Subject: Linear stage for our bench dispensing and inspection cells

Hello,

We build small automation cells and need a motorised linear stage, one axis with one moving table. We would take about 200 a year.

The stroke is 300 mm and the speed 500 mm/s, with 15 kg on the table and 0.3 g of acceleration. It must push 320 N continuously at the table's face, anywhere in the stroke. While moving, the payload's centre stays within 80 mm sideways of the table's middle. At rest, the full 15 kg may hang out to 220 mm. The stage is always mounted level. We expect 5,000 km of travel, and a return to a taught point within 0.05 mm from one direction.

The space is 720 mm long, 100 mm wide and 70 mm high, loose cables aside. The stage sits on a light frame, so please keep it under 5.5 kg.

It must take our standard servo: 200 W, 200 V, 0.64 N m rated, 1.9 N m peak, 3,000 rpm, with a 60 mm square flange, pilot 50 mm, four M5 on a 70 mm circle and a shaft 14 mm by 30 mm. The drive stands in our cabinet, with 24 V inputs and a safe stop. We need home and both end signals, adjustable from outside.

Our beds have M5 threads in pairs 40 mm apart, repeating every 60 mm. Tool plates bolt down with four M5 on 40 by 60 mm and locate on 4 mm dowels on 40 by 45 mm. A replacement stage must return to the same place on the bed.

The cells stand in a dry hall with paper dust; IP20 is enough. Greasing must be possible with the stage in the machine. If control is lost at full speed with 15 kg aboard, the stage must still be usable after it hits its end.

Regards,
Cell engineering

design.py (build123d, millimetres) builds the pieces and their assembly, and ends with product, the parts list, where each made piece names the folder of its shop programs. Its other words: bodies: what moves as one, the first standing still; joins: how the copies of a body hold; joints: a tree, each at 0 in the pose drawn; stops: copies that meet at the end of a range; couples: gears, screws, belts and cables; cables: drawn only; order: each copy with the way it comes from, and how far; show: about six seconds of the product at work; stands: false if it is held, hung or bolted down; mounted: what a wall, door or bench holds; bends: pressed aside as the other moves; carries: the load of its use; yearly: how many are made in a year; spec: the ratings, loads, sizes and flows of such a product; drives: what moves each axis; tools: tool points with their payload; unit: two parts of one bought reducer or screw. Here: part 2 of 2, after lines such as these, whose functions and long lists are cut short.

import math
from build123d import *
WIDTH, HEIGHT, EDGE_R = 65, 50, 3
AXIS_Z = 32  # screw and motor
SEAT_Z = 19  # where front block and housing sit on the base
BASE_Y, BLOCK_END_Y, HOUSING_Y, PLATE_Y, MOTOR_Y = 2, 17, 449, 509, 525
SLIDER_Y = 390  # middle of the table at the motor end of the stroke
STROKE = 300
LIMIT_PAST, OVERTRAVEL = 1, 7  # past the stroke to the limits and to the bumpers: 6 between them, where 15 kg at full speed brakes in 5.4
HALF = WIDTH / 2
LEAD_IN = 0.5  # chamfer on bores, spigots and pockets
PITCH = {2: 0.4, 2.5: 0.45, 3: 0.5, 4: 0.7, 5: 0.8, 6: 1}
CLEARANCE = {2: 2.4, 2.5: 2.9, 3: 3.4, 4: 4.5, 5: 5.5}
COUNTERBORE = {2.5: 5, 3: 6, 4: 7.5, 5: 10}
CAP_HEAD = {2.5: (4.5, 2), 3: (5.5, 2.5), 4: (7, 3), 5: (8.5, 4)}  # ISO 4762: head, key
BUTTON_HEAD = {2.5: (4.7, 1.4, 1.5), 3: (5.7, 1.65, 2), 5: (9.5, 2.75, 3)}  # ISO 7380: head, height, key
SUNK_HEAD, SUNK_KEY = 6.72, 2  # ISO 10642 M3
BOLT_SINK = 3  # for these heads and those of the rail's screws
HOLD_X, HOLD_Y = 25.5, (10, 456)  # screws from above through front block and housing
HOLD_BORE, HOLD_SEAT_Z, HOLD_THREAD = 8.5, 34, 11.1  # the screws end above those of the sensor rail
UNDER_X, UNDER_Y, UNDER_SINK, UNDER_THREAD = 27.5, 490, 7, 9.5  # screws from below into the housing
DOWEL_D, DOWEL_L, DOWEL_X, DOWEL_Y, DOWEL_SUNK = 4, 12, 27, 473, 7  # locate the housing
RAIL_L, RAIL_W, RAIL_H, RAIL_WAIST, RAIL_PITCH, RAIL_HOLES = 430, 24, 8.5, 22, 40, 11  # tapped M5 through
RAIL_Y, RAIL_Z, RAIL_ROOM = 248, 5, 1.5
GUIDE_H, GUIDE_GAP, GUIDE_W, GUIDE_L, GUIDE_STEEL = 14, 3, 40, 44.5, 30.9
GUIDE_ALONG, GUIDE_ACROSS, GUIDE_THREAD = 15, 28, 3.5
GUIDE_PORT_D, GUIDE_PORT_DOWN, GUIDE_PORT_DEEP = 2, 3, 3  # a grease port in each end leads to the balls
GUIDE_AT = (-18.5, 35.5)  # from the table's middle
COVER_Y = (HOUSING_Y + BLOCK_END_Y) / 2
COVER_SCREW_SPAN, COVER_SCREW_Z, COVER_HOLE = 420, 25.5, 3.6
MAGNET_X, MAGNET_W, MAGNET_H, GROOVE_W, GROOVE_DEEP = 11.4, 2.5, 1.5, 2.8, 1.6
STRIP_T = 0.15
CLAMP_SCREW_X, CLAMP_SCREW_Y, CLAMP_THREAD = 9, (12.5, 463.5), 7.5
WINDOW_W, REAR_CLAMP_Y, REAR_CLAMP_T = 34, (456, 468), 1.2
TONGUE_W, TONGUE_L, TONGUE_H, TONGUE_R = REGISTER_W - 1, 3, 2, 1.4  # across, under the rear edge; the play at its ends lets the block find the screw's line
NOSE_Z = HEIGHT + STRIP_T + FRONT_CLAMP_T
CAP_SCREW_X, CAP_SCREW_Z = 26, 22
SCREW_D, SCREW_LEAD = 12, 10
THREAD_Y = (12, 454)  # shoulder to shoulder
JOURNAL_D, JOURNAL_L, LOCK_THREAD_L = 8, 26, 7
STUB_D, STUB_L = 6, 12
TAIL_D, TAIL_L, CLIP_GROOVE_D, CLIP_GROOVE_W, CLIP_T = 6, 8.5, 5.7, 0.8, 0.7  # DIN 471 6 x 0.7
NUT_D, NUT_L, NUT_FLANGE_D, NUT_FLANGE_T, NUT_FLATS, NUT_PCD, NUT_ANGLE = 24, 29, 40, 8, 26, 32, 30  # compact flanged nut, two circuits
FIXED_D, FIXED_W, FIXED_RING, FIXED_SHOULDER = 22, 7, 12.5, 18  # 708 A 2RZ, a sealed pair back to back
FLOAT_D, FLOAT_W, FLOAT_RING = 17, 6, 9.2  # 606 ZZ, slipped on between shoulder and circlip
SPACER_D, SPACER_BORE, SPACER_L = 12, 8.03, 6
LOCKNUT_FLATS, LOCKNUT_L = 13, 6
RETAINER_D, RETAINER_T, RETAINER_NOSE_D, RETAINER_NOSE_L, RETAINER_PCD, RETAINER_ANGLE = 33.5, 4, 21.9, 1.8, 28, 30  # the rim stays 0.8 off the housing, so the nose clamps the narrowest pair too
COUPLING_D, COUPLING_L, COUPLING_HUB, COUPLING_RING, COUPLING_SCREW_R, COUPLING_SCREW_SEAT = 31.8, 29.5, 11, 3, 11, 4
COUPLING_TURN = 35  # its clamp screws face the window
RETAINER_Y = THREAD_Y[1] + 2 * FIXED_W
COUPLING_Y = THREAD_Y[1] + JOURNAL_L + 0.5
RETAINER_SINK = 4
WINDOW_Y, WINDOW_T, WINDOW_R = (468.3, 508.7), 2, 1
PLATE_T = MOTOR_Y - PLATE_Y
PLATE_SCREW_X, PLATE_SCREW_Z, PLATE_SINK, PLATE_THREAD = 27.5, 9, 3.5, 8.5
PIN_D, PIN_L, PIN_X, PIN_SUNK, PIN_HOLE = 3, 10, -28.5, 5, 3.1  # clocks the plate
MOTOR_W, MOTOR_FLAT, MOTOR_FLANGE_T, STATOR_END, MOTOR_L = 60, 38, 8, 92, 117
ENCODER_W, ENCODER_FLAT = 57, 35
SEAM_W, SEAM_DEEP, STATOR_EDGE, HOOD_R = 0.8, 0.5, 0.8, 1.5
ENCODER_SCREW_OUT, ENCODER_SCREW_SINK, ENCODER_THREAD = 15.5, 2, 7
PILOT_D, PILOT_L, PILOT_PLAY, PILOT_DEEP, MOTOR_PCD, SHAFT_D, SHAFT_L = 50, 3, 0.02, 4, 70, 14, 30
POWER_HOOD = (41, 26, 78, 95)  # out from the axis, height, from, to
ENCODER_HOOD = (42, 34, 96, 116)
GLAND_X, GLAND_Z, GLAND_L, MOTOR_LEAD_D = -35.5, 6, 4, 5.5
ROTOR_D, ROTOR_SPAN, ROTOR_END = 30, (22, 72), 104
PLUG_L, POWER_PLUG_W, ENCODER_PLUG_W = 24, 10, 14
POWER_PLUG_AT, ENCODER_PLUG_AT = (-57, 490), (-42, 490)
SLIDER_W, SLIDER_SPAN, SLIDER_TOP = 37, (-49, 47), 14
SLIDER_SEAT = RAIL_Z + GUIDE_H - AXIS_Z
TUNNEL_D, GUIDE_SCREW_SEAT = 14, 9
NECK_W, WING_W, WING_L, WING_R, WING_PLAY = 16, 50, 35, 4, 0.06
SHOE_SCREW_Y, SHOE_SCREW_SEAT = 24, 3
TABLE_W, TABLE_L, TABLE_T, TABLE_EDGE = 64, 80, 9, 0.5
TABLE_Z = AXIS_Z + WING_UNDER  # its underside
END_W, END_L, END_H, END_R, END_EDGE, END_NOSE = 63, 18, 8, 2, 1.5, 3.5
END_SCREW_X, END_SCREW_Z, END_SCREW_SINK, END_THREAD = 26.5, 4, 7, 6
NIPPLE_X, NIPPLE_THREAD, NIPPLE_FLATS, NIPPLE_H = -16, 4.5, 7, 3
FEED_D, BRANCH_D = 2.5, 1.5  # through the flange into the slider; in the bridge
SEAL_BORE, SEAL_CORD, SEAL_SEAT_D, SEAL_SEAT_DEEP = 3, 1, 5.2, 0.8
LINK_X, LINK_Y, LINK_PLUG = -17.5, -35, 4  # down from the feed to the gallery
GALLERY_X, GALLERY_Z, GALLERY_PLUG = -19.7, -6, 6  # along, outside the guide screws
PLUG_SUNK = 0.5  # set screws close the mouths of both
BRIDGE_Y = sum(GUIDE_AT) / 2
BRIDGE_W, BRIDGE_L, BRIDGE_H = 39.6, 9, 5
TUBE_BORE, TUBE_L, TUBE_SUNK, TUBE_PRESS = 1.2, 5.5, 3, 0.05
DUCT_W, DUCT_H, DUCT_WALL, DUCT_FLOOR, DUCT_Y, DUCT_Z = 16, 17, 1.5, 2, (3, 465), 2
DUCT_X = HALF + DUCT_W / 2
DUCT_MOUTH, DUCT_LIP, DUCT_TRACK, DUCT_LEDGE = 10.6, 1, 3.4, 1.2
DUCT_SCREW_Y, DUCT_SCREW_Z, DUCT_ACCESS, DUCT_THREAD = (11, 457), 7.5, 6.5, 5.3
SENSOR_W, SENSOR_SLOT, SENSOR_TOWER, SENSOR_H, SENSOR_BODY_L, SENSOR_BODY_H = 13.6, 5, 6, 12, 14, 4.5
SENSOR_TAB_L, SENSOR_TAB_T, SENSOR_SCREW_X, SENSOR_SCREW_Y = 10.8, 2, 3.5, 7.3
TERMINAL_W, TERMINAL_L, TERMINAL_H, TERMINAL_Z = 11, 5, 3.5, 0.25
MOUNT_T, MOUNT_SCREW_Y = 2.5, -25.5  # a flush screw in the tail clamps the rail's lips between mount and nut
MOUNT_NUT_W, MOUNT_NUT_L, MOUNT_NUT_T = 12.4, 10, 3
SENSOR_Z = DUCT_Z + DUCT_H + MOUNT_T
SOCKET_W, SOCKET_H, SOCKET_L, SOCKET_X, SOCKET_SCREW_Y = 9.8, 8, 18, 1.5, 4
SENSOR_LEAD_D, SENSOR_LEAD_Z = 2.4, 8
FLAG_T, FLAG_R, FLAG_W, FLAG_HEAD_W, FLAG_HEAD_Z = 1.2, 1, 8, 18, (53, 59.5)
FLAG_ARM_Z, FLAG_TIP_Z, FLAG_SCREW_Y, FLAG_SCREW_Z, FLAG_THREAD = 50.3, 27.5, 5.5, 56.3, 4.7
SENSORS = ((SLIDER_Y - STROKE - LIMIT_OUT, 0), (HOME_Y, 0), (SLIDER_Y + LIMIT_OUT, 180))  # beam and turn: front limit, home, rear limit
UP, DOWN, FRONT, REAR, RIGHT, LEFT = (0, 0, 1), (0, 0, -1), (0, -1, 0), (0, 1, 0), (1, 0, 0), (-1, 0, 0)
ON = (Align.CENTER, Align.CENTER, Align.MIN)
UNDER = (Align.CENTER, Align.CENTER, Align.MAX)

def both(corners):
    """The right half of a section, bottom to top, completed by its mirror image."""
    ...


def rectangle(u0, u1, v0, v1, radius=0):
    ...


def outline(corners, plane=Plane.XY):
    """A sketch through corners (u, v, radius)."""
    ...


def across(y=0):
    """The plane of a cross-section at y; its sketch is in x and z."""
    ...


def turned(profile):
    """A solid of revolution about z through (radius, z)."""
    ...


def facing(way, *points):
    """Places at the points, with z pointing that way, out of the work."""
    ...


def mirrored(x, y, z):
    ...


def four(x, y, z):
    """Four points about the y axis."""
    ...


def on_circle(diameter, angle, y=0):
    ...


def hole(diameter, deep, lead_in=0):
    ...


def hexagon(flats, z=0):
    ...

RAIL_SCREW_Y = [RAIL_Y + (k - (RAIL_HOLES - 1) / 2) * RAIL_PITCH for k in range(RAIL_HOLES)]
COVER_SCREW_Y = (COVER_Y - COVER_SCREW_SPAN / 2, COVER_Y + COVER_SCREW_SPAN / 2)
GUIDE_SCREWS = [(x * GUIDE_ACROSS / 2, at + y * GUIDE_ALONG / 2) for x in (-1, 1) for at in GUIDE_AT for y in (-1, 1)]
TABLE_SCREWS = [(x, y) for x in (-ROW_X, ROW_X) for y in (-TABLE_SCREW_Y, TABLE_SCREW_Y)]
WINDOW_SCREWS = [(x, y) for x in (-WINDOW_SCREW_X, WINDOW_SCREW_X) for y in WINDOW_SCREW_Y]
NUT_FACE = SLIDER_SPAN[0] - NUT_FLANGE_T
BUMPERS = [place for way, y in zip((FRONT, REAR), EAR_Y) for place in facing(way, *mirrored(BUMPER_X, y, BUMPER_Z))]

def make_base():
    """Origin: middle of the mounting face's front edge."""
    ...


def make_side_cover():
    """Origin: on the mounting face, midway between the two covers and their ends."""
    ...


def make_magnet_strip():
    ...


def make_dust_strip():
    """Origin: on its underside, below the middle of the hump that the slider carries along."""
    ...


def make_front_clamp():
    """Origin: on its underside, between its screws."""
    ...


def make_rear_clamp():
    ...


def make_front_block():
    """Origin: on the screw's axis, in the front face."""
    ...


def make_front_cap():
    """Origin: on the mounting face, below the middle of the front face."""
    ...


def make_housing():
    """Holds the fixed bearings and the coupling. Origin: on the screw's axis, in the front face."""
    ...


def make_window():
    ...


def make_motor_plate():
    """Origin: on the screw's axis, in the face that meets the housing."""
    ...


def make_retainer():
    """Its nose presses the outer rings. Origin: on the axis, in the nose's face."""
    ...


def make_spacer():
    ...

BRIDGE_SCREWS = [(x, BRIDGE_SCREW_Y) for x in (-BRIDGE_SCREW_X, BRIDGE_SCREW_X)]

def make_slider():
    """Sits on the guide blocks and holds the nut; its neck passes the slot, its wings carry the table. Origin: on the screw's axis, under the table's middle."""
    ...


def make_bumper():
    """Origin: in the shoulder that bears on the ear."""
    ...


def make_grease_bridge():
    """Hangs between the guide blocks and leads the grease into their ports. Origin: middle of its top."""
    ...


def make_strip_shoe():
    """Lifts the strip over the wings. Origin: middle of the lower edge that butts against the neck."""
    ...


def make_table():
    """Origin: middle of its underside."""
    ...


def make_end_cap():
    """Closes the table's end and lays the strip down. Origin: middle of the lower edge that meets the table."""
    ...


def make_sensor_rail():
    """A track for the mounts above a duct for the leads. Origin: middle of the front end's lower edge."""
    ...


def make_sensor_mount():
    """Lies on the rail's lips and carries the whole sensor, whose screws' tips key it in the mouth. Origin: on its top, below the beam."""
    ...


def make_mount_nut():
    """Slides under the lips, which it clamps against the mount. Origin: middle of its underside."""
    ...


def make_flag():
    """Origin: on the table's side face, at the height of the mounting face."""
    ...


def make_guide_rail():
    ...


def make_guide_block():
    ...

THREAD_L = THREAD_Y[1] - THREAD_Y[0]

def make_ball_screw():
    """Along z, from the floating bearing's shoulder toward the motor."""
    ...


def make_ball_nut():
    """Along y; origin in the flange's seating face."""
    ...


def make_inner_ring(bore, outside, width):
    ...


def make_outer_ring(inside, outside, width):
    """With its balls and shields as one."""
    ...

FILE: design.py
def make_circlip():
    inner, lug, gap = CLIP_GROOVE_D / 2, 2.7, 1.5
    with BuildPart() as clip:
        with BuildSketch():
            with Locations((0, 0.25)):
                Circle(inner + 1.05)
            with Locations((0, -0.6 * inner)):
                Rectangle(gap + 4.8, inner + lug, align=(Align.CENTER, Align.MAX))
            Circle(inner + lug, mode=Mode.INTERSECT)
            Circle(inner, mode=Mode.SUBTRACT)
            Rectangle(gap, inner + 2 * lug, align=(Align.CENTER, Align.MAX), mode=Mode.SUBTRACT)
            with Locations((-1.95, -3.9), (1.95, -3.9)):
                Circle(0.6, mode=Mode.SUBTRACT)
        extrude(amount=CLIP_T)
    return clip.part


def make_locknut():
    with BuildPart() as nut:
        extrude(hexagon(LOCKNUT_FLATS), LOCKNUT_L - 1.5)
        Cylinder(LOCKNUT_FLATS / 2 - 0.5, LOCKNUT_L, align=ON)  # locking collar
        with Locations((0, 0, LOCKNUT_L)):
            hole(JOURNAL_D, LOCKNUT_L)
    return nut.part


HUB_Y = (COUPLING_HUB / 2 - 1.5, COUPLING_L - COUPLING_HUB / 2 + 1.5)  # the clamp screws


def make_coupling():
    """Two slit hubs, two disc packs and the ring between them. Along y; origin in the face toward the screw."""
    radius, gap = COUPLING_D / 2, COUPLING_L - 2 * COUPLING_HUB
    with BuildPart() as coupling:
        for way, y, screw_y, bore, bolts in ((FRONT, 0, HUB_Y[0], STUB_D, 45), (REAR, COUPLING_L, HUB_Y[1], SHAFT_D, 135)):
            with Locations(*facing(way, (0, y, 0))):
                Cylinder(radius, COUPLING_HUB, align=UNDER)
                hole(bore, COUPLING_HUB, LEAD_IN)
            with Locations((radius / 2, y, 0)):
                Box(radius, 2 * (COUPLING_HUB - 3), 1, mode=Mode.SUBTRACT)  # clamping slit
            with Locations((radius / 2, y - way[1] * (COUPLING_HUB - 3), 0)):
                Box(radius, 0.8, COUPLING_D, mode=Mode.SUBTRACT)  # frees the two jaws
            with Locations((COUPLING_SCREW_R, screw_y, radius)):
                hole(COUNTERBORE[3] - 0.2, radius - COUPLING_SCREW_SEAT)
                hole(CLEARANCE[3], radius)
                hole(3, COUPLING_D)
            bolt_x, bolt_z = 11.5 * math.cos(math.radians(bolts)), 11.5 * math.sin(math.radians(bolts))
            with Locations(*facing(way, (bolt_x, COUPLING_L / 2, bolt_z), (-bolt_x, COUPLING_L / 2, -bolt_z))):
                Cylinder(2.5, gap / 2, align=ON)
        pack = (gap + COUPLING_RING) / 4
        for y, thickness in ((-pack, 0.6), (0, COUPLING_RING), (pack, 0.6)):
            with BuildSketch(across(COUPLING_L / 2 + y)):
                Circle(radius - 0.5)
                Circle(SHAFT_D / 2 + 0.5, mode=Mode.SUBTRACT)
            extrude(amount=thickness / 2, both=True)
    return coupling.part


def make_grease_nipple():
    """Funnel type, DIN 3405 A, M5, for a pointed nozzle."""
    with BuildPart() as nipple:
        add(turned(shank(5, NIPPLE_THREAD) + [(2.5, 0), (0, 0)]))
        extrude(hexagon(NIPPLE_FLATS), NIPPLE_H)
        with Locations((0, 0, NIPPLE_H)):
            hole(BRANCH_D, NIPPLE_H + NIPPLE_THREAD, 1.8)
    return nipple.part


def make_grease_seal():
    with BuildPart() as seal:
        Torus((SEAL_BORE + SEAL_CORD) / 2, SEAL_CORD / 2)
    return seal.part


def make_grease_tube():
    with BuildPart() as tube:
        Cylinder(GUIDE_PORT_D / 2, TUBE_L, align=ON)
        with Locations((0, 0, TUBE_L)):
            hole(TUBE_BORE, TUBE_L)
    return tube.part


# ================================================================ bought: motor, sensors, plugs
def motor_section(width, flat):
    """Square, with a channel along each corner for the flange screws."""
    a, b = width / 2, flat / 2
    return both([(b, -a, 2), (b, -b, 5), (a, -b, 2), (a, b, 2), (b, b, 5), (b, a, 2)])


ENCODER_SCREWS = [(x * ENCODER_SCREW_OUT, z * ENCODER_SCREW_OUT) for x, z in ((1, 1), (-1, 1), (-1, -1))]


def make_servo_case():
    """Along y; origin in the flange's face."""
    with BuildPart() as case:
        extrude(outline(rectangle(-MOTOR_W / 2, MOTOR_W / 2, -MOTOR_W / 2, MOTOR_W / 2, 2.5), across()), MOTOR_FLANGE_T, dir=REAR)
        extrude(outline(motor_section(MOTOR_W, MOTOR_FLAT), across()), STATOR_END, dir=REAR)
        chamfer(case.edges().group_by(Axis.Y)[-1], STATOR_EDGE)
        extrude(outline(motor_section(ENCODER_W - 2 * SEAM_DEEP, ENCODER_FLAT - 2 * SEAM_DEEP), across(STATOR_END)), SEAM_W, dir=REAR)
        extrude(outline(motor_section(ENCODER_W, ENCODER_FLAT), across(MOTOR_L)), MOTOR_L - STATOR_END - SEAM_W, dir=FRONT)
        chamfer(case.edges().group_by(Axis.Y)[-1], 1)
        for out, height, start, end in (POWER_HOOD, ENCODER_HOOD):
            extrude(outline(rectangle(-out, -ENCODER_FLAT / 2, -height / 2, height / 2), across(start)), end - start, dir=REAR)
            fillet(case.edges().group_by(Axis.X)[0], HOOD_R)
        out, height, start, end = ENCODER_HOOD
        with Locations(*facing(LEFT, *[(-out, (start + end) / 2, z) for z in (-GLAND_Z, GLAND_Z)])):
            hole(5, 3)  # the hood's screws
        with Locations(*facing(FRONT, *[(GLAND_X, POWER_HOOD[2], z) for z in (-GLAND_Z, GLAND_Z)])):
            Cylinder(MOTOR_LEAD_D / 2 + 1.5, GLAND_L, align=ON)
        with Locations(*facing(FRONT, (0, 0, 0))):
            Cylinder((PILOT_D - PILOT_PLAY) / 2, PILOT_L, align=ON)
        with Locations(*facing(FRONT, *on_circle(MOTOR_PCD, 45))):
            hole(CLEARANCE[5], MOTOR_FLANGE_T)
        with Locations(*facing(REAR, *[(x, MOTOR_L, z) for x, z in ENCODER_SCREWS])):
            hole(COUNTERBORE[3] + 0.5, ENCODER_SCREW_SINK)
            hole(3, ENCODER_SCREW_SINK + ENCODER_THREAD)
        with Locations((MOTOR_FLAT / 2 - 4, MOTOR_FLANGE_T / 2, MOTOR_W / 2)):
            hole(3, 2)  # a tapped hole in the flange's edge
        with Locations(*facing(FRONT, (0, -PILOT_L, 0))):
            hole(SHAFT_D + 0.1, PILOT_L + ROTOR_END + 0.5)
        with Locations(*facing(FRONT, (0, ROTOR_SPAN[0] - 0.5, 0))):
            hole(ROTOR_D + 1, ROTOR_SPAN[1] - ROTOR_SPAN[0] + 1)
    return case.part


def make_servo_rotor():
    r = SHAFT_D / 2
    with BuildPart() as rotor:
        add(turned([(0, -SHAFT_L), (r - 0.5, -SHAFT_L), (r, 0.5 - SHAFT_L), (r, ROTOR_SPAN[0]), (ROTOR_D / 2, ROTOR_SPAN[0]),
                    (ROTOR_D / 2, ROTOR_SPAN[1]), (r, ROTOR_SPAN[1]), (r, ROTOR_END), (0, ROTOR_END)]))
    return rotor.part


def make_plug(width, rows):
    """A latching plug with square cavities at 4.2 pitch. Origin: on its underside, at the lead's end."""
    with BuildPart() as plug:
        extrude(outline(rectangle(-width / 2, width / 2, 0, width, 1), across()), PLUG_L, dir=FRONT)
        with Locations((0, -PLUG_L / 2 - 4, width)):
            Box(3.5, 10, 1.5, align=ON)
        with Locations(*facing(FRONT, (0, -PLUG_L, width / 2))), GridLocations(4.2, 4.2, rows, rows):
            Box(3, 3, 9, align=UNDER, mode=Mode.SUBTRACT)
    return plug.part


def make_photo_sensor():
    """Origin: on its underside, below the beam."""
    side = SENSOR_W / 2
    with BuildPart() as sensor:
        extrude(outline(rectangle(-side, side, -SENSOR_BODY_L, SENSOR_TAB_L, 0.8)), SENSOR_TAB_T, dir=UP)
        extrude(outline(rectangle(-side, side, -SENSOR_BODY_L, 0, 0.8)), SENSOR_BODY_H, dir=UP)
        extrude(outline(rectangle(-side, side, -SENSOR_TOWER / 2, SENSOR_TOWER / 2)), SENSOR_H, dir=UP)
        chamfer(sensor.edges().group_by(Axis.Z)[-1], 0.6)
        with Locations((0, 0, SENSOR_BODY_H)):
            Box(SENSOR_SLOT, SENSOR_TOWER, SENSOR_H, align=ON, mode=Mode.SUBTRACT)
        with Locations(*mirrored(SENSOR_SCREW_X, SENSOR_SCREW_Y, SENSOR_TAB_T)):
            hole(CLEARANCE[3], SENSOR_TAB_T)
        with Locations((0, -SENSOR_BODY_L, TERMINAL_Z + 0.75)):
            Box(TERMINAL_W - 2, 6, TERMINAL_H - 1.5, align=ON, mode=Mode.SUBTRACT)  # four-pin socket
    return sensor.part


def make_sensor_plug():
    """Four ways, with the lead leaving downward. Origin as the sensor's."""
    with BuildPart() as plug:
        with Locations((0, -SENSOR_BODY_L - TERMINAL_L / 2, TERMINAL_Z)):
            Box(TERMINAL_W, TERMINAL_L, TERMINAL_H, align=ON)
        with Locations((0, 1.25 - SENSOR_BODY_L, TERMINAL_Z + 0.75)):
            Box(TERMINAL_W - 2, 2.5, TERMINAL_H - 1.5, align=ON)
        with Locations((0, -SENSOR_BODY_L - TERMINAL_L / 2, TERMINAL_Z + TERMINAL_H)), GridLocations(2.54, 1, 3, 1):
            Box(0.7, TERMINAL_L, 0.6, align=UNDER, mode=Mode.SUBTRACT)
    return plug.part


def make_sensor_socket():
    """Twelve ways for the three sensors. Origin: on its underside, at the leads' end."""
    with BuildPart() as socket:
        extrude(outline(rectangle(-SOCKET_W / 2, SOCKET_W / 2, 0, SOCKET_H, 0.5), across()), SOCKET_L, dir=REAR)
        with Locations(*facing(REAR, (0, SOCKET_L, SOCKET_H / 2))):
            Box(SOCKET_H - 1.8, SOCKET_H - 1.8, 6, align=UNDER, mode=Mode.SUBTRACT)
        with Locations((0, SOCKET_L - 3, SOCKET_H - 1.4)):
            Box(1.2, 6, 0.8, align=ON)  # key
        with Locations(*facing(REAR, (0, SOCKET_L - 6, SOCKET_H / 2))), GridLocations(1.5, 1.5, 3, 4):
            Box(0.5, 0.5, 4, align=ON)
        with Locations((0, SOCKET_SCREW_Y, SOCKET_H)):
            hole(CLEARANCE[2], SOCKET_H)
    return socket.part


# ================================================================ bought: fasteners
def shank(size, length):
    return [(0, -length), (0.38 * size, -length), (size / 2, 0.12 * size - length)]


def make_cap_screw(size, length):
    head, key = CAP_HEAD[size]
    with BuildPart() as screw:
        add(turned(shank(size, length) + [(size / 2, 0), (head / 2, 0), (head / 2, 0.9 * size), (head / 2 - 0.1 * size, size), (0, size)]))
        extrude(hexagon(key, size), -0.55 * size, mode=Mode.SUBTRACT)
    return screw.part


def make_button_screw(size, length):
    head, height, key = BUTTON_HEAD[size]
    with BuildPart() as screw:
        with BuildSketch(Plane.XZ):
            with BuildLine():
                Polyline((0.65 * key, height), (0, height), *shank(size, length), (size / 2, 0), (head / 2, 0), (head / 2, 0.15 * height))
                RadiusArc((0.65 * key, height), (head / 2, 0.15 * height), 0.55 * head)
            make_face()
        revolve(axis=Axis.Z)
        extrude(hexagon(key, height), -0.7 * height, mode=Mode.SUBTRACT)
    return screw.part


def make_sunk_screw(length):
    with BuildPart() as screw:
        add(turned(shank(3, length) + [(1.5, 1.5 - SUNK_HEAD / 2), (SUNK_HEAD / 2, 0), (0, 0)]))
        extrude(hexagon(SUNK_KEY), -1.3, mode=Mode.SUBTRACT)
    return screw.part


def make_set_screw(size):
    """ISO 4026, as long as it is thick."""
    with BuildPart() as screw:
        add(turned(shank(size, size) + [(size / 2, 0), (0, 0)]))
        extrude(hexagon(size / 2), -0.4 * size, mode=Mode.SUBTRACT)
    return screw.part


def make_pan_screw(length):
    """ISO 7045 M2."""
    with BuildPart() as screw:
        add(turned(shank(2, length) + [(1, 0), (2, 0), (2, 0.7), (1.2, 1.6), (0, 1.6)]))
        with Locations((0, 0, 1.6)):
            Box(2, 0.5, 0.9, align=UNDER, mode=Mode.SUBTRACT)
            Box(0.5, 2, 0.9, align=UNDER, mode=Mode.SUBTRACT)
    return screw.part


def make_dowel(diameter, length):
    with BuildPart() as dowel:
        Cylinder(diameter / 2, length, align=ON)
        chamfer(dowel.edges().filter_by(GeomType.CIRCLE), diameter / 10)
    return dowel.part


# ================================================================ assembly
def on_axis(y):
    """A piece turned about z, laid on the screw's axis with its z toward the motor."""
    return Location((0, y, AXIS_Z), (-90, 0, 0))


if __name__ == "__main__":
    cover, magnet, bumper, guide_block = make_side_cover(), make_magnet_strip(), make_bumper(), make_guide_block()
    shoe, end_cap, tube = make_strip_shoe(), make_end_cap(), make_grease_tube()
    sensor, sensor_plug, mount, mount_nut = make_photo_sensor(), make_sensor_plug(), make_sensor_mount(), make_mount_nut()
    fixed_inner, fixed_outer = make_inner_ring(JOURNAL_D, FIXED_RING, FIXED_W), make_outer_ring(FIXED_RING, FIXED_D, FIXED_W)
    cap_25x10, cap_25x16, cap_3x8, cap_3x12, cap_3x20 = (make_cap_screw(*s) for s in ((2.5, 10), (2.5, 16), (3, 8), (3, 12), (3, 20)))
    cap_3x25, cap_4x16, cap_4x20, cap_4x25, cap_5x20 = (make_cap_screw(*s) for s in ((3, 25), (4, 16), (4, 20), (4, 25), (5, 20)))
    sunk_3x8, dowel = make_sunk_screw(8), make_dowel(DOWEL_D, DOWEL_L)
    button_25x5, button_25x6, button_3x6, button_3x8, button_5x8 = (make_button_screw(*s) for s in ((2.5, 5), (2.5, 6), (3, 6), (3, 8), (5, 8)))

    sides = [Location((0, COVER_Y, 0), (0, 0, turn)) for turn in (0, 180)]
    at_block, at_housing, at_plate, at_motor, at_slider = (Location((0, y, AXIS_Z)) for y in (BASE_Y, HOUSING_Y, PLATE_Y, MOTOR_Y, SLIDER_Y))
    at_table, at_bridge = Location((0, SLIDER_Y, TABLE_Z)), at_slider * Pos(0, BRIDGE_Y, SLIDER_SEAT)
    at_shoes = [at_slider * Rot(0, 0, turn) * Pos(0, WING_L / 2, SLIDER_TOP) for turn in (180, 0)]
    at_ends = [at_table * Rot(0, 0, turn) * Pos(0, TABLE_L / 2, 0) for turn in (180, 0)]
    at_sensors = [Location((DUCT_X, y, SENSOR_Z), (0, 0, turn)) for y, turn in SENSORS]
    at_coupling = Location((0, COUPLING_Y, AXIS_Z), (0, -COUPLING_TURN, 0))
    at_socket = Location((DUCT_X + SOCKET_X, DUCT_Y[1] - SOCKET_L, DUCT_Z + DUCT_FLOOR))
    at_fixed = [on_axis(THREAD_Y[1] + k * FIXED_W) for k in (0, 1)]

    assembly = Compound(children=[
        Location((0, BASE_Y, 0)) * make_base(),  # Base-1
        *[place * cover for place in sides],  # Side cover
        *[place * Pos(MAGNET_X, 0, HEIGHT - GROOVE_DEEP) * magnet for place in sides],  # Magnet strip
        *[side * place * button_3x6 for side in sides for place in facing(RIGHT, *[(HALF, y - COVER_Y, COVER_SCREW_Z) for y in COVER_SCREW_Y])],  # Cover screw
        Location((0, RAIL_Y, RAIL_Z)) * make_guide_rail(),  # Guide rail-1
        *[place * button_5x8 for place in facing(DOWN, *[(0, y, BOLT_SINK) for y in RAIL_SCREW_Y])],  # Rail screw
        *[Location((0, SLIDER_Y + y, RAIL_Z)) * guide_block for y in GUIDE_AT],  # Guide block

        at_block * make_front_block(),  # Front block-1
        Location((0, 0, 0)) * make_front_cap(),  # Front cap-1
        *[place * button_25x6 for place in facing(FRONT, *mirrored(CAP_SCREW_X, 0, CAP_SCREW_Z))],  # Front cap screw
        *[Location(point) * cap_4x25 for y in HOLD_Y for point in mirrored(HOLD_X, y, HOLD_SEAT_Z)],  # Holding screw
        on_axis(THREAD_Y[0] - FLOAT_W) * make_inner_ring(TAIL_D, FLOAT_RING, FLOAT_W),  # Front bearing inner ring-1
        on_axis(THREAD_Y[0] - FLOAT_W) * make_outer_ring(FLOAT_RING, FLOAT_D, FLOAT_W),  # Front bearing outer ring-1
        on_axis(THREAD_Y[0] - FLOAT_W - CLIP_T) * make_circlip(),  # Circlip-1

        at_housing * make_housing(),  # Housing-1
        *[Location(point) * dowel for point in mirrored(DOWEL_X, DOWEL_Y, SEAT_Z - DOWEL_SUNK)],  # Housing dowel
        *[place * cap_4x20 for place in facing(DOWN, *mirrored(UNDER_X, UNDER_Y, UNDER_SINK))],  # Housing screw
        *[place * fixed_inner for place in at_fixed],  # Fixed bearing inner ring
        *[place * fixed_outer for place in at_fixed],  # Fixed bearing outer ring
        on_axis(RETAINER_Y) * make_retainer(),  # Retainer-1
        *[at_housing * place * cap_3x20 for place in facing(FRONT, *on_circle(RETAINER_PCD, RETAINER_ANGLE, RETAINER_SINK))],  # Retainer screw
        on_axis(THREAD_Y[0]) * make_ball_screw(),  # Ball screw-1
        on_axis(RETAINER_Y) * make_spacer(),  # Spacer-1
        on_axis(RETAINER_Y + SPACER_L) * make_locknut(),  # Locknut-1
        at_coupling * make_coupling(),  # Coupling-1
        *[at_coupling * Pos(COUPLING_SCREW_R, y, COUPLING_SCREW_SEAT) * cap_3x12 for y in HUB_Y],  # Coupling screw
        Location((0, WINDOW_Y[0], HEIGHT)) * make_window(),  # Window-1
        *[Location((x, y, HEIGHT + WINDOW_T)) * button_25x6 for x, y in WINDOW_SCREWS],  # Window screw

        at_plate * make_motor_plate(),  # Motor plate-1
        Pos(PIN_X, 0, 0) * on_axis(PLATE_Y - PIN_SUNK) * make_dowel(PIN_D, PIN_L),  # Plate dowel-1
        *[at_plate * place * cap_3x20 for place in facing(REAR, *four(PLATE_SCREW_X, PLATE_T - PLATE_SINK, PLATE_SCREW_Z))],  # Plate screw
        at_motor * make_servo_case(),  # Servo case-1
        on_axis(MOTOR_Y) * make_servo_rotor(),  # Servo rotor-1
        *[at_motor * place * cap_5x20 for place in facing(REAR, *on_circle(MOTOR_PCD, 45, MOTOR_FLANGE_T))],  # Motor screw
        *[at_motor * place * button_3x6 for place in facing(REAR, *[(x, MOTOR_L - ENCODER_SCREW_SINK, z) for x, z in ENCODER_SCREWS])],  # Encoder screw
        Location((*POWER_PLUG_AT, 0)) * make_plug(POWER_PLUG_W, 2),  # Power plug-1
        Location((*ENCODER_PLUG_AT, 0)) * make_plug(ENCODER_PLUG_W, 3),  # Encoder plug-1

        at_slider * make_slider(),  # Slider-1
        *[at_slider * Pos(x, y, GUIDE_SCREW_SEAT) * cap_3x25 for x, y in GUIDE_SCREWS],  # Guide screw
        at_slider * Pos(0, SLIDER_SPAN[0], 0) * make_ball_nut(),  # Ball nut-1
        *[at_slider * place * cap_4x16 for place in facing(FRONT, *on_circle(NUT_PCD, NUT_ANGLE, NUT_FACE))],  # Nut screw
        *[at_slider * place * bumper for place in BUMPERS],  # Bumper
        at_slider * facing(FRONT, (NIPPLE_X, NUT_FACE, 0))[0] * make_grease_nipple(),  # Grease nipple-1
        at_slider * facing(FRONT, (NIPPLE_X, SLIDER_SPAN[0] + SEAL_SEAT_DEEP / 2, 0))[0] * make_grease_seal(),  # Grease seal-1
        at_slider * Pos(LINK_X, LINK_Y, SLIDER_TOP - PLUG_SUNK) * make_set_screw(LINK_PLUG),  # Link set screw-1
        at_slider * facing(FRONT, (GALLERY_X, SLIDER_SPAN[0] + PLUG_SUNK, GALLERY_Z))[0] * make_set_screw(GALLERY_PLUG),  # Gallery set screw-1
        at_bridge * make_grease_bridge(),  # Grease bridge-1
        *[at_bridge * place * cap_25x10 for place in facing(DOWN, *[(x, y, -BRIDGE_H) for x, y in BRIDGE_SCREWS])],  # Bridge screw
        *[at_bridge * facing(way, (0, way[1] * (BRIDGE_L / 2 - TUBE_SUNK), -GUIDE_PORT_DOWN))[0] * tube for way in (FRONT, REAR)],  # Grease tube
        *[place * shoe for place in at_shoes],  # Strip shoe
        *[place * Pos(0, SHOE_SCREW_Y - WING_L / 2, SHOE_SCREW_SEAT) * cap_3x8 for place in at_shoes],  # Shoe screw
        at_table * make_table(),  # Table-1
        *[at_table * Pos(x, y, TABLE_T) * sunk_3x8 for x, y in TABLE_SCREWS],  # Table screw
        *[place * end_cap for place in at_ends],  # End cap
        *[end * place * cap_25x16 for end in at_ends for place in facing(REAR, *mirrored(END_SCREW_X, END_L - END_SCREW_SINK, END_SCREW_Z))],  # End cap screw

        Location((0, SLIDER_Y, HEIGHT)) * make_dust_strip(),  # Dust strip-1
        Location((0, CLAMP_SCREW_Y[0], HEIGHT + STRIP_T)) * make_front_clamp(),  # Front clamp-1
        *[Location(point) * sunk_3x8 for point in mirrored(CLAMP_SCREW_X, CLAMP_SCREW_Y[0], NOSE_Z)],  # Front clamp screw
        Location((0, CLAMP_SCREW_Y[1], HEIGHT + STRIP_T)) * make_rear_clamp(),  # Rear clamp-1
        *[Location(point) * button_3x8 for point in mirrored(CLAMP_SCREW_X, CLAMP_SCREW_Y[1], HEIGHT + STRIP_T + REAR_CLAMP_T)],  # Rear clamp screw

        Location((DUCT_X, DUCT_Y[0], DUCT_Z)) * make_sensor_rail(),  # Sensor rail-1
        *[place * button_3x6 for place in facing(RIGHT, *[(HALF + DUCT_WALL, y, DUCT_SCREW_Z) for y in DUCT_SCREW_Y])],  # Sensor rail screw
        *[place * mount for place in at_sensors],  # Sensor mount
        *[place * Pos(0, MOUNT_SCREW_Y, -MOUNT_T - DUCT_LIP - MOUNT_NUT_T) * mount_nut for place in at_sensors],  # Mount nut
        *[place * Pos(0, MOUNT_SCREW_Y, 0) * sunk_3x8 for place in at_sensors],  # Mount screw
        *[place * sensor for place in at_sensors],  # Photo sensor
        *[place * sensor_plug for place in at_sensors],  # Sensor plug
        *[place * Pos(point) * button_3x6 for place in at_sensors for point in mirrored(SENSOR_SCREW_X, SENSOR_SCREW_Y, SENSOR_TAB_T)],  # Sensor screw
        at_socket * make_sensor_socket(),  # Sensor socket-1
        at_socket * Pos(0, SOCKET_SCREW_Y, SOCKET_H) * make_pan_screw(10),  # Socket screw-1
        Location((TABLE_W / 2, SLIDER_Y, 0)) * make_flag(),  # Flag-1
        *[place * button_25x5 for place in facing(RIGHT, *[(TABLE_W / 2 + FLAG_T, SLIDER_Y + y, FLAG_SCREW_Z) for y in (-FLAG_SCREW_Y, FLAG_SCREW_Y)])],  # Flag screw
    ])


# ================================================================ product
def copies(name, *numbers):
    return [f"{name}-{k}" for k in (numbers if len(numbers) > 1 else range(1, numbers[0] + 1))]


def made(folder, material, finish, **more):
    return {"folder": folder, "material": material, "finish": finish, **more}


def bought(name, material, finish, grams, **more):
    return {"bought": name, "material": material, "finish": finish, "grams": grams, **more}


def fastener(name, finish="stainless steel"):
    return {"bought": name, "finish": finish}


def thread(male, size, pitch, start, end):
    return {"male": male, "d": size, "pitch": pitch, "from": list(start), "to": list(end)}


def put(names, way, travel, **more):
    return {"put": [names] if isinstance(names, str) else names, "from": list(way), "travel": travel, **more}


def sensor_lead(y, turn, lane):
    """From under the plug down through the mount's notch, then along the duct in its own lane to the socket."""
    start = y + (SENSOR_BODY_L + TERMINAL_L / 2) * (1 if turn else -1)
    end, x = DUCT_Y[1] - SOCKET_L, DUCT_X + SOCKET_X + lane
    return {"d": SENSOR_LEAD_D, "finish": "black rubber", "through": [
        ["frame", [DUCT_X, start, SENSOR_Z + TERMINAL_Z], DOWN], ["frame", [DUCT_X, start + 9, SENSOR_LEAD_Z], REAR],
        ["frame", [x, start + 26, SENSOR_LEAD_Z], REAR], ["frame", [x, end, SENSOR_LEAD_Z], REAR]]}


def motor_lead(z, plug, width):
    return {"d": MOTOR_LEAD_D, "finish": "black rubber", "through": [
        ["frame", [GLAND_X, MOTOR_Y + POWER_HOOD[2] - GLAND_L, AXIS_Z + z], FRONT], ["frame", [*plug, width / 2], FRONT]]}


BLACK = "#2a2a2c anodised aluminium"
SERVO = "AC servo motor 60 flange, 200 W 200 V, 0.64 N m, 3000 rpm, 17 bit encoder"
BALL_SCREW = f"ball screw and nut 12 x 10, C7, thread {THREAD_L} long, oil hole through the flange, 3.3 kN"
GUIDE = f"wide miniature linear guide 12 with caged balls, rail {RAIL_L} long tapped M5, two blocks, 5.48 kN and 66 N m of roll each"
FIXED_BEARING = "angular contact ball bearing 708 A 2RZ, 8 x 22 x 7, sealed and greased, matched"
FLOAT_BEARING = "deep groove ball bearing 606 ZZ, 6 x 17 x 6"
MOTOR_RATED, MOTOR_PEAK, MOTOR_RPM, EFFICIENCY = 0.64, 1.9, 3000, 0.9
THRUST = 2 * math.pi * EFFICIENCY * 1000 / SCREW_LEAD  # newtons for each N m
PAYLOAD_KG, OVERHANG = 15, 220  # this overhang only at rest: for 5000 km, at a load factor of 1.2, the guide bears 22 N m in roll, 48 in pitch and yaw
TOOL_POINT = [0, SLIDER_Y, TABLE_Z + TABLE_T]

product = {
    "name": "Ball-screw linear stage 65, stroke 300, in-line servo",
    "yearly": 200,
    "pieces": {
        "Base": made("base", "aluminium 6063-T6", BLACK),
        "Side cover": made("side_cover", "aluminium 6063-T6", BLACK),
        "Sensor rail": made("sensor_rail", "aluminium 6063-T6", BLACK),
        "Front block": made("front_block", "aluminium 6061-T6", BLACK),
        "Housing": made("housing", "aluminium 6061-T6", BLACK),
        "Motor plate": made("motor_plate", "aluminium 6061-T6", BLACK),
        "Slider": made("slider", "aluminium 6061-T6", BLACK),
        "Table": made("table", "aluminium 6061-T6", BLACK),
        "Grease bridge": made("grease_bridge", "aluminium 6061-T6", "aluminium"),
        "Front cap": made("front_cap", "acetal (POM)", "#2a2a2c plastic"),
        "End cap": made("end_cap", "acetal (POM)", "#2a2a2c plastic"),
        "Strip shoe": made("strip_shoe", "acetal (POM)", "white plastic"),
        "Window": made("window", "PC", "clear"),
        "Retainer": made("retainer", "steel C45", "zinc steel"),
        "Spacer": made("spacer", "steel C45", "blackened steel"),
        "Bumper": made("bumper", "TPU", "#c88a2c plastic"),
        "Front clamp": made("front_clamp", "mild steel S235", "#2a2a2c paint"),
        "Rear clamp": made("rear_clamp", "stainless steel 304", "stainless steel"),
        "Sensor mount": made("sensor_mount", "stainless steel 304", "stainless steel"),
        "Mount nut": made("mount_nut", "stainless steel 304", "stainless steel"),
        "Flag": made("flag", "structural steel S355", "zinc steel"),
        "Servo case": bought(SERVO, "aluminium", "#2a2a2c paint", 830, threads=[
            thread(False, 3, PITCH[3], (x, MOTOR_L - ENCODER_SCREW_SINK, z), (x, MOTOR_L - ENCODER_SCREW_SINK - ENCODER_THREAD, z)) for x, z in ENCODER_SCREWS]),
        "Servo rotor": bought(SERVO, "steel", "bright steel", 170),
        "Ball screw": bought(BALL_SCREW, "bearing steel", "bright steel", 360, threads=[
            thread(True, SCREW_D, SCREW_LEAD, (0, 0, 0), (0, 0, THREAD_L)),
            thread(True, JOURNAL_D, 1, (0, 0, THREAD_L + JOURNAL_L), (0, 0, THREAD_L + JOURNAL_L - LOCK_THREAD_L))]),

        "Ball nut": bought(BALL_SCREW, "bearing steel", "grey steel", 90, threads=[
            thread(False, SCREW_D, SCREW_LEAD, (0, -NUT_FLANGE_T, 0), (0, NUT_L - NUT_FLANGE_T, 0)),
            thread(False, 5, PITCH[5], (NIPPLE_X, -NUT_FLANGE_T, 0), (NIPPLE_X, NIPPLE_THREAD + 1 - NUT_FLANGE_T, 0))]),
        "Guide rail": bought(GUIDE, "bearing steel", "ground steel", 654, threads=[
            thread(False, 5, PITCH[5], (0, y - RAIL_Y, 0), (0, y - RAIL_Y, RAIL_H)) for y in RAIL_SCREW_Y]),
        "Guide block": bought(GUIDE, "bearing steel", "ground steel", 86, threads=[
            thread(False, 3, PITCH[3], (x * GUIDE_ACROSS / 2, y * GUIDE_ALONG / 2, GUIDE_H), (x * GUIDE_ACROSS / 2, y * GUIDE_ALONG / 2, GUIDE_H - GUIDE_THREAD))
            for x in (-1, 1) for y in (-1, 1)]),
        "Fixed bearing inner ring": bought(FIXED_BEARING, "bearing steel", "ground steel", 4),
        "Fixed bearing outer ring": bought(FIXED_BEARING, "bearing steel", "ground steel", 8),
        "Front bearing inner ring": bought(FLOAT_BEARING, "bearing steel", "ground steel", 2),
        "Front bearing outer ring": bought(FLOAT_BEARING, "bearing steel", "ground steel", 4),
        "Circlip": bought("shaft circlip DIN 471 6 x 0.7, groove 5.7 x 0.8", "spring steel", "blackened spring steel", 0.143, flexible=True),
        "Locknut": bought("self-locking bearing nut M8 x 1, 13 across flats", "steel", "zinc steel", 4, threads=[
            thread(False, JOURNAL_D, 1, (0, 0, 0), (0, 0, LOCKNUT_L))]),
        "Coupling": bought("clamping double disc coupling 31.8 x 29.5, bores 6 and 14, 3 N m", "aluminium", "aluminium", 52, threads=[
            thread(False, 3, PITCH[3], (COUPLING_SCREW_R, y, -0.5), (COUPLING_SCREW_R, y, -10)) for y in HUB_Y]),
        "Grease nipple": bought("brass funnel-type grease fitting DIN 3405 A, M5", "brass", "brass", 1.5, threads=[thread(True, 5, PITCH[5], (0, 0, -NIPPLE_THREAD), (0, 0, 0))]),
        "Grease tube": bought("polyurethane tube 2 x 1.2, cut to length", "TPU", "white plastic", 0.013),
        "Grease seal": {"bought": "ORING 3x1", "material": "rubber NBR", "finish": "black rubber"},
        "Dust strip": bought("stainless sealing band 26 x 0.15, hard 301, slit with rounded edges, cut to length and punched", "stainless spring steel 301", "stainless steel", 14, flexible=True),
        "Magnet strip": bought("flexible ferrite magnet strip 2.5 x 1.5, cut to length", "rubber ferrite", "dark brown rubber", 6),
        "Photo sensor": bought("slotted photo sensor, 5 mm slot, 5 to 24 V, NPN 100 mA", "PBT", "#38383a plastic", 3),
        "Sensor plug": bought("plug 4-way 2.54 mm, keyed, 30 V 1 A", "PA6", "white plastic", 0.4),
        "Sensor socket": bought("socket 12-way 1.5 mm, keyed, 30 V 1 A", "PA6", "white plastic", 2),
        "Power plug": bought("latching plug 4-way 4.2 mm, keyed, 600 V 9 A", "PA6", "white plastic", 4),
        "Encoder plug": bought("latching plug 9-way 4.2 mm, keyed, 600 V 9 A", "PA6", "white plastic", 7),
        "Housing dowel": fastener("ISO2338 4x12", "ground steel"),
        "Plate dowel": fastener("ISO2338 3x10", "ground steel"),
        "Rail screw": fastener("ISO7380 M5x8", "blackened steel"),
        "Guide screw": fastener("ISO4762 M3x25", "blackened steel"),
        "Bridge screw": fastener("ISO4762 M2.5x10", "blackened steel"),
        "Link set screw": fastener("ISO4026 M4x4", "blackened steel"),
        "Gallery set screw": fastener("ISO4026 M6x6", "blackened steel"),
        "Retainer screw": fastener("ISO4762 M3x20", "blackened steel"),
        "Plate screw": fastener("ISO4762 M3x20", "blackened steel"),
        "Holding screw": fastener("ISO4762 M4x25", "blackened steel"),
        "Housing screw": fastener("ISO4762 M4x20", "blackened steel"),
        "Nut screw": fastener("ISO4762 M4x16", "blackened steel"),
        "Coupling screw": fastener("ISO4762 M3x12", "blackened steel"),
        "Shoe screw": fastener("ISO4762 M3x8", "blackened steel"),
        "End cap screw": fastener("ISO4762 M2.5x16", "blackened steel"),
        "Motor screw": fastener("ISO4762 M5x20"),
        "Table screw": fastener("ISO10642 M3x8"),
        "Front clamp screw": fastener("ISO10642 M3x8"),
        "Mount screw": fastener("ISO10642 M3x8"),
        "Rear clamp screw": fastener("ISO7380 M3x8"),
        "Encoder screw": fastener("ISO7380 M3x6"),
        "Cover screw": fastener("ISO7380 M3x6"),
        "Sensor rail screw": fastener("ISO7380 M3x6"),
        "Sensor screw": fastener("ISO7380 M3x6"),
        "Front cap screw": fastener("ISO7380 M2.5x6"),
        "Window screw": fastener("ISO7380 M2.5x6"),
        "Flag screw": fastener("ISO7380 M2.5x5"),
        "Socket screw": fastener("ISO7045 M2x10"),
    },
    "bodies": {
        "frame": ["Base-1"],
        "slider": ["Slider-1", "Table-1", "Ball nut-1", "Grease nipple-1", "Flag-1", *copies("Guide block", 2), *copies("Guide screw", 8),
                   *copies("Nut screw", 4), *copies("Strip shoe", 2), *copies("Shoe screw", 2), *copies("Table screw", 4),
                   *copies("End cap", 2), *copies("End cap screw", 4), *copies("Flag screw", 2), *copies("Bumper", 4),
                   "Grease seal-1", "Link set screw-1", "Gallery set screw-1", "Grease bridge-1", *copies("Bridge screw", 2), *copies("Grease tube", 2)],
        "rotor": ["Ball screw-1", "Servo rotor-1", "Coupling-1", "Spacer-1", "Locknut-1", "Circlip-1", "Front bearing inner ring-1",
                  *copies("Coupling screw", 2), *copies("Fixed bearing inner ring", 2)],
    },
    "joins": [
        ["Coupling-1", "Ball screw-1", "clamp"], ["Coupling-1", "Servo rotor-1", "clamp"],
        ["Plate dowel-1", "Housing-1", "press"],
        *[[dowel, "Base-1", "press"] for dowel in copies("Housing dowel", 2)],
        *[[bumper, "Slider-1", "snap"] for bumper in copies("Bumper", 4)],
        *[[tube, "Grease bridge-1", "press"] for tube in copies("Grease tube", 2)],
        *[[f"Magnet strip-{k}", f"Side cover-{k}", "glue"] for k in (1, 2)],
        # The plugs hold by their contacts' friction, and pull off by hand
        *[[f"Sensor plug-{k}", f"Photo sensor-{k}", "press"] for k in (1, 2, 3)],
    ],
    "joints": [
        {"name": "stroke", "type": "slide", "on": "frame", "moves": "slider", "at": [0, SLIDER_Y, RAIL_Z + GUIDE_H], "axis": REAR,
         "range": [-STROKE - OVERTRAVEL, OVERTRAVEL]},
        {"name": "screw", "type": "hinge", "on": "frame", "moves": "rotor", "at": [0, THREAD_Y[1] + FIXED_W, AXIS_Z], "axis": REAR},
    ],
    "stops": [
        {"joint": "stroke", "at": -STROKE - OVERTRAVEL, "between": ["Bumper-1", "Front block-1"]},
        {"joint": "stroke", "at": OVERTRAVEL, "between": ["Bumper-3", "Housing-1"]},
    ],
    "couples": [{"follows": "screw", "drive": "stroke", "ratio": -360 / SCREW_LEAD, "between": ["Ball screw-1", "Ball nut-1"], "unit": True}],
    "bends": [["Dust strip-1", other] for other in ("Slider-1", *copies("Strip shoe", 2), *copies("Shoe screw", 2), *copies("End cap", 2))],
    "drives": [{"joint": "stroke", "by": ["Servo case-1", "Servo rotor-1"], "rated": int(MOTOR_RATED * THRUST), "peak": int(MOTOR_PEAK * THRUST),
                "speed": MOTOR_RPM / 60 * SCREW_LEAD, "brake": False}],
    "tools": [{"on": "Table-1", "at": TOOL_POINT, "payload_kg": PAYLOAD_KG}],
    # Electrics. The servo drive with its breaker, the fused 24 V supply and the stop button stand in the machine's cabinet.
    #   200 V three-phase from the drive, 1.5 A rated, 4.5 A peak: power plug (U, V, W, earth; 9 A), lead 4 x 0.5 mm2, motor windings, earth to the case.
    #   5 V 0.2 A from the drive: encoder plug, screened lead with supply, battery and serial pairs, 17 bit encoder.
    #   24 V 0.1 A from the cabinet: sensor socket, one 4-core lead each to front limit, home and rear limit;
    #     their NPN outputs go to the drive's inputs, the limits normally closed, home normally open.
    #   The stop button opens the drive's safe torque-off input. The motor has no brake: the stage is for level use.
    "cables": [
        *[sensor_lead(y, turn, lane) for (y, turn), lane in zip(SENSORS, (3.6, 1.1, -2.5))],
        motor_lead(GLAND_Z, POWER_PLUG_AT, POWER_PLUG_W), motor_lead(-GLAND_Z, ENCODER_PLUG_AT, ENCODER_PLUG_W),
    ],
    # Medium threadlocker goes on every screw in metal, and seals those in the grease ways.
    # It is left off those of mounts and strip, which are settings, and of sensors and window, whose plastics it would craze.
    "order": [
        {"put": ["Base-1"]},
        put(copies("Housing dowel", 2), UP, 30),
        put("Guide rail-1", UP, 40),
        put(copies("Rail screw", RAIL_HOLES), DOWN, 20),
        put("Guide block-1", REAR, 160),
        put("Guide block-2", REAR, 120),
        {"group": "fixed end", "steps": [
            {"put": ["Housing-1"]},
            put(["Fixed bearing outer ring-1", "Fixed bearing inner ring-1"], REAR, 70),
            put(["Fixed bearing outer ring-2", "Fixed bearing inner ring-2"], REAR, 70),
            put("Retainer-1", REAR, 60),
            put(copies("Retainer screw", 4), FRONT, 30),
            put("Plate dowel-1", REAR, 15)]},
        {"group": "drive", "steps": [
            {"put": ["Slider-1"]},
            put("Link set screw-1", UP, 15),
            put(["Gallery set screw-1", "Grease seal-1", *copies("Bumper", 2)], FRONT, 15),
            put(copies("Bumper", 3, 4), REAR, 20),
            put("Grease bridge-1", DOWN, 15),
            put(copies("Bridge screw", 2), DOWN, 20),
            put("Grease tube-1", FRONT, 65),
            put("Grease tube-2", REAR, 45),
            put(["Ball screw-1", "Ball nut-1"], FRONT, 170),
            put("Grease nipple-1", FRONT, 20),
            put(copies("Nut screw", 4), FRONT, 30),  # left loose, and tightened once the slider stands on its blocks at the motor end
            put("@fixed end", REAR, 60),
            put("Spacer-1", REAR, 60),
            put("Locknut-1", REAR, 50)]},
        put("@drive", UP, 50, aside={"Guide block-1": [0, -3, 0], "Guide block-2": [0, 3, 0]}),  # the blocks are then pushed onto the grease tubes
        put(copies("Guide screw", 8), UP, 50),
        put(copies("Holding screw", 3, 4), UP, 50),
        put(copies("Housing screw", 2), DOWN, 35),
        {"put": ["Front block-1"], "path": [[0, 0, TONGUE_H + 0.2], [0, -40, 0]]},  # over the screw's end, then down into the groove
        put(["Front bearing outer ring-1", "Front bearing inner ring-1"], FRONT, 25),
        put("Circlip-1", FRONT, 20),
        put(copies("Holding screw", 2), UP, 50),  # tightened with the slider run up to the front, its bumpers pressing the tongue onto the groove's wall
        put("Coupling-1", REAR, 50),
        put("Motor plate-1", REAR, 25),
        put(copies("Plate screw", 4), REAR, 30),
        put(["Servo case-1", "Servo rotor-1"], REAR, 45),
        put(copies("Motor screw", 4), REAR, 130),
        # The clamp screws come in the coupling, and are only tightened here; encoder screws and plugs come with the motor
        put(copies("Encoder screw", 3), REAR, 15),
        put(copies("Coupling screw", 2), (-math.sin(math.radians(COUPLING_TURN)), 0, math.cos(math.radians(COUPLING_TURN))), 45),
        put(["Power plug-1", "Encoder plug-1"], UP, 30),
        put(copies("Strip shoe", 2), UP, 25),
        put(copies("Shoe screw", 2), UP, 25),
        {"group": "right cover", "steps": [{"put": ["Side cover-1"]}, put("Magnet strip-1", UP, 10)]},
        put("@right cover", RIGHT, 35),
        put(copies("Cover screw", 2), RIGHT, 15),
        {"group": "left cover", "steps": [{"put": ["Side cover-2"]}, put("Magnet strip-2", UP, 10)]},
        put("@left cover", LEFT, 35),
        put(copies("Cover screw", 3, 4), LEFT, 15),
        put("Dust strip-1", UP, 25),
        {"group": "table", "steps": [
            {"put": ["Table-1"]},
            put("End cap-1", FRONT, 20), put(copies("End cap screw", 2), FRONT, 25),
            put("End cap-2", REAR, 20), put(copies("End cap screw", 3, 4), REAR, 25)]},
        put("@table", UP, 25),
        put(copies("Table screw", 4), UP, 20),
        put(["Rear clamp-1", "Front clamp-1"], UP, 15),
        put([*copies("Rear clamp screw", 2), *copies("Front clamp screw", 2)], UP, 20),
        put("Front cap-1", FRONT, 15),
        put(copies("Front cap screw", 2), FRONT, 15),
        put("Window-1", UP, 20),
        put(copies("Window screw", 4), UP, 20),
        put("Sensor rail-1", RIGHT, 20),
        put(copies("Sensor rail screw", 2), RIGHT, 30),
        # The harness is laid in the duct whole, before the nuts; each mount's notch then slips over its lead
        put("Mount nut-1", FRONT, 80),
        put("Mount nut-2", REAR, 140),
        put("Mount nut-3", REAR, 70),
        put(copies("Sensor mount", 3), UP, 50),
        put(copies("Mount screw", 3), UP, 50),
        put(copies("Photo sensor", 3), UP, 50),
        put(copies("Sensor screw", 6), UP, 50),
        {"put": copies("Sensor plug", 2), "path": [[0, -3, 0], [0, 0, 20]]},
        {"put": ["Sensor plug-3"], "path": [[0, 3, 0], [0, 0, 20]]},
        put("Sensor socket-1", REAR, 25),
        put("Socket screw-1", UP, 25),
        put("Flag-1", UP, 40),
        put(copies("Flag screw", 2), RIGHT, 15),
    ],
    "show": [
        {"move": {"stroke": -STROKE}, "seconds": 1.6},
        {"move": {"stroke": -2 * STROKE / 3}, "seconds": 0.9},
        {"move": {"stroke": -STROKE / 3}, "seconds": 0.9},
        {"move": {"stroke": -STROKE + 20}, "seconds": 1.1},
        {"move": {"stroke": 0}, "seconds": 1.5},
    ],
    "carries": [{"on": ["Table-1"], "newtons": round(PAYLOAD_KG * 9.81)}],
    "stands": False,
    "mounted": ["Base-1"],
    "spec": {
        "grams": 4700,
        "work": [{"drive": "stroke", "by": "motor", "out": "stroke", "travel": STROKE, "newtons": 320, "rated": int(MOTOR_RATED * THRUST)}],
        "loads": [
            {"on": "Table-1", "newtons": int(MOTOR_PEAK * THRUST), "way": FRONT, "at": TOOL_POINT},
            {"on": "Table-1", "newtons": round(PAYLOAD_KG * 9.81), "way": DOWN, "at": [OVERHANG, *TOOL_POINT[1:]]},
        ],
        "volts": 200, "watts": 200, "ip": 20,
        "mates": [["Motor plate-1", "PCD 70"]],
    },
}
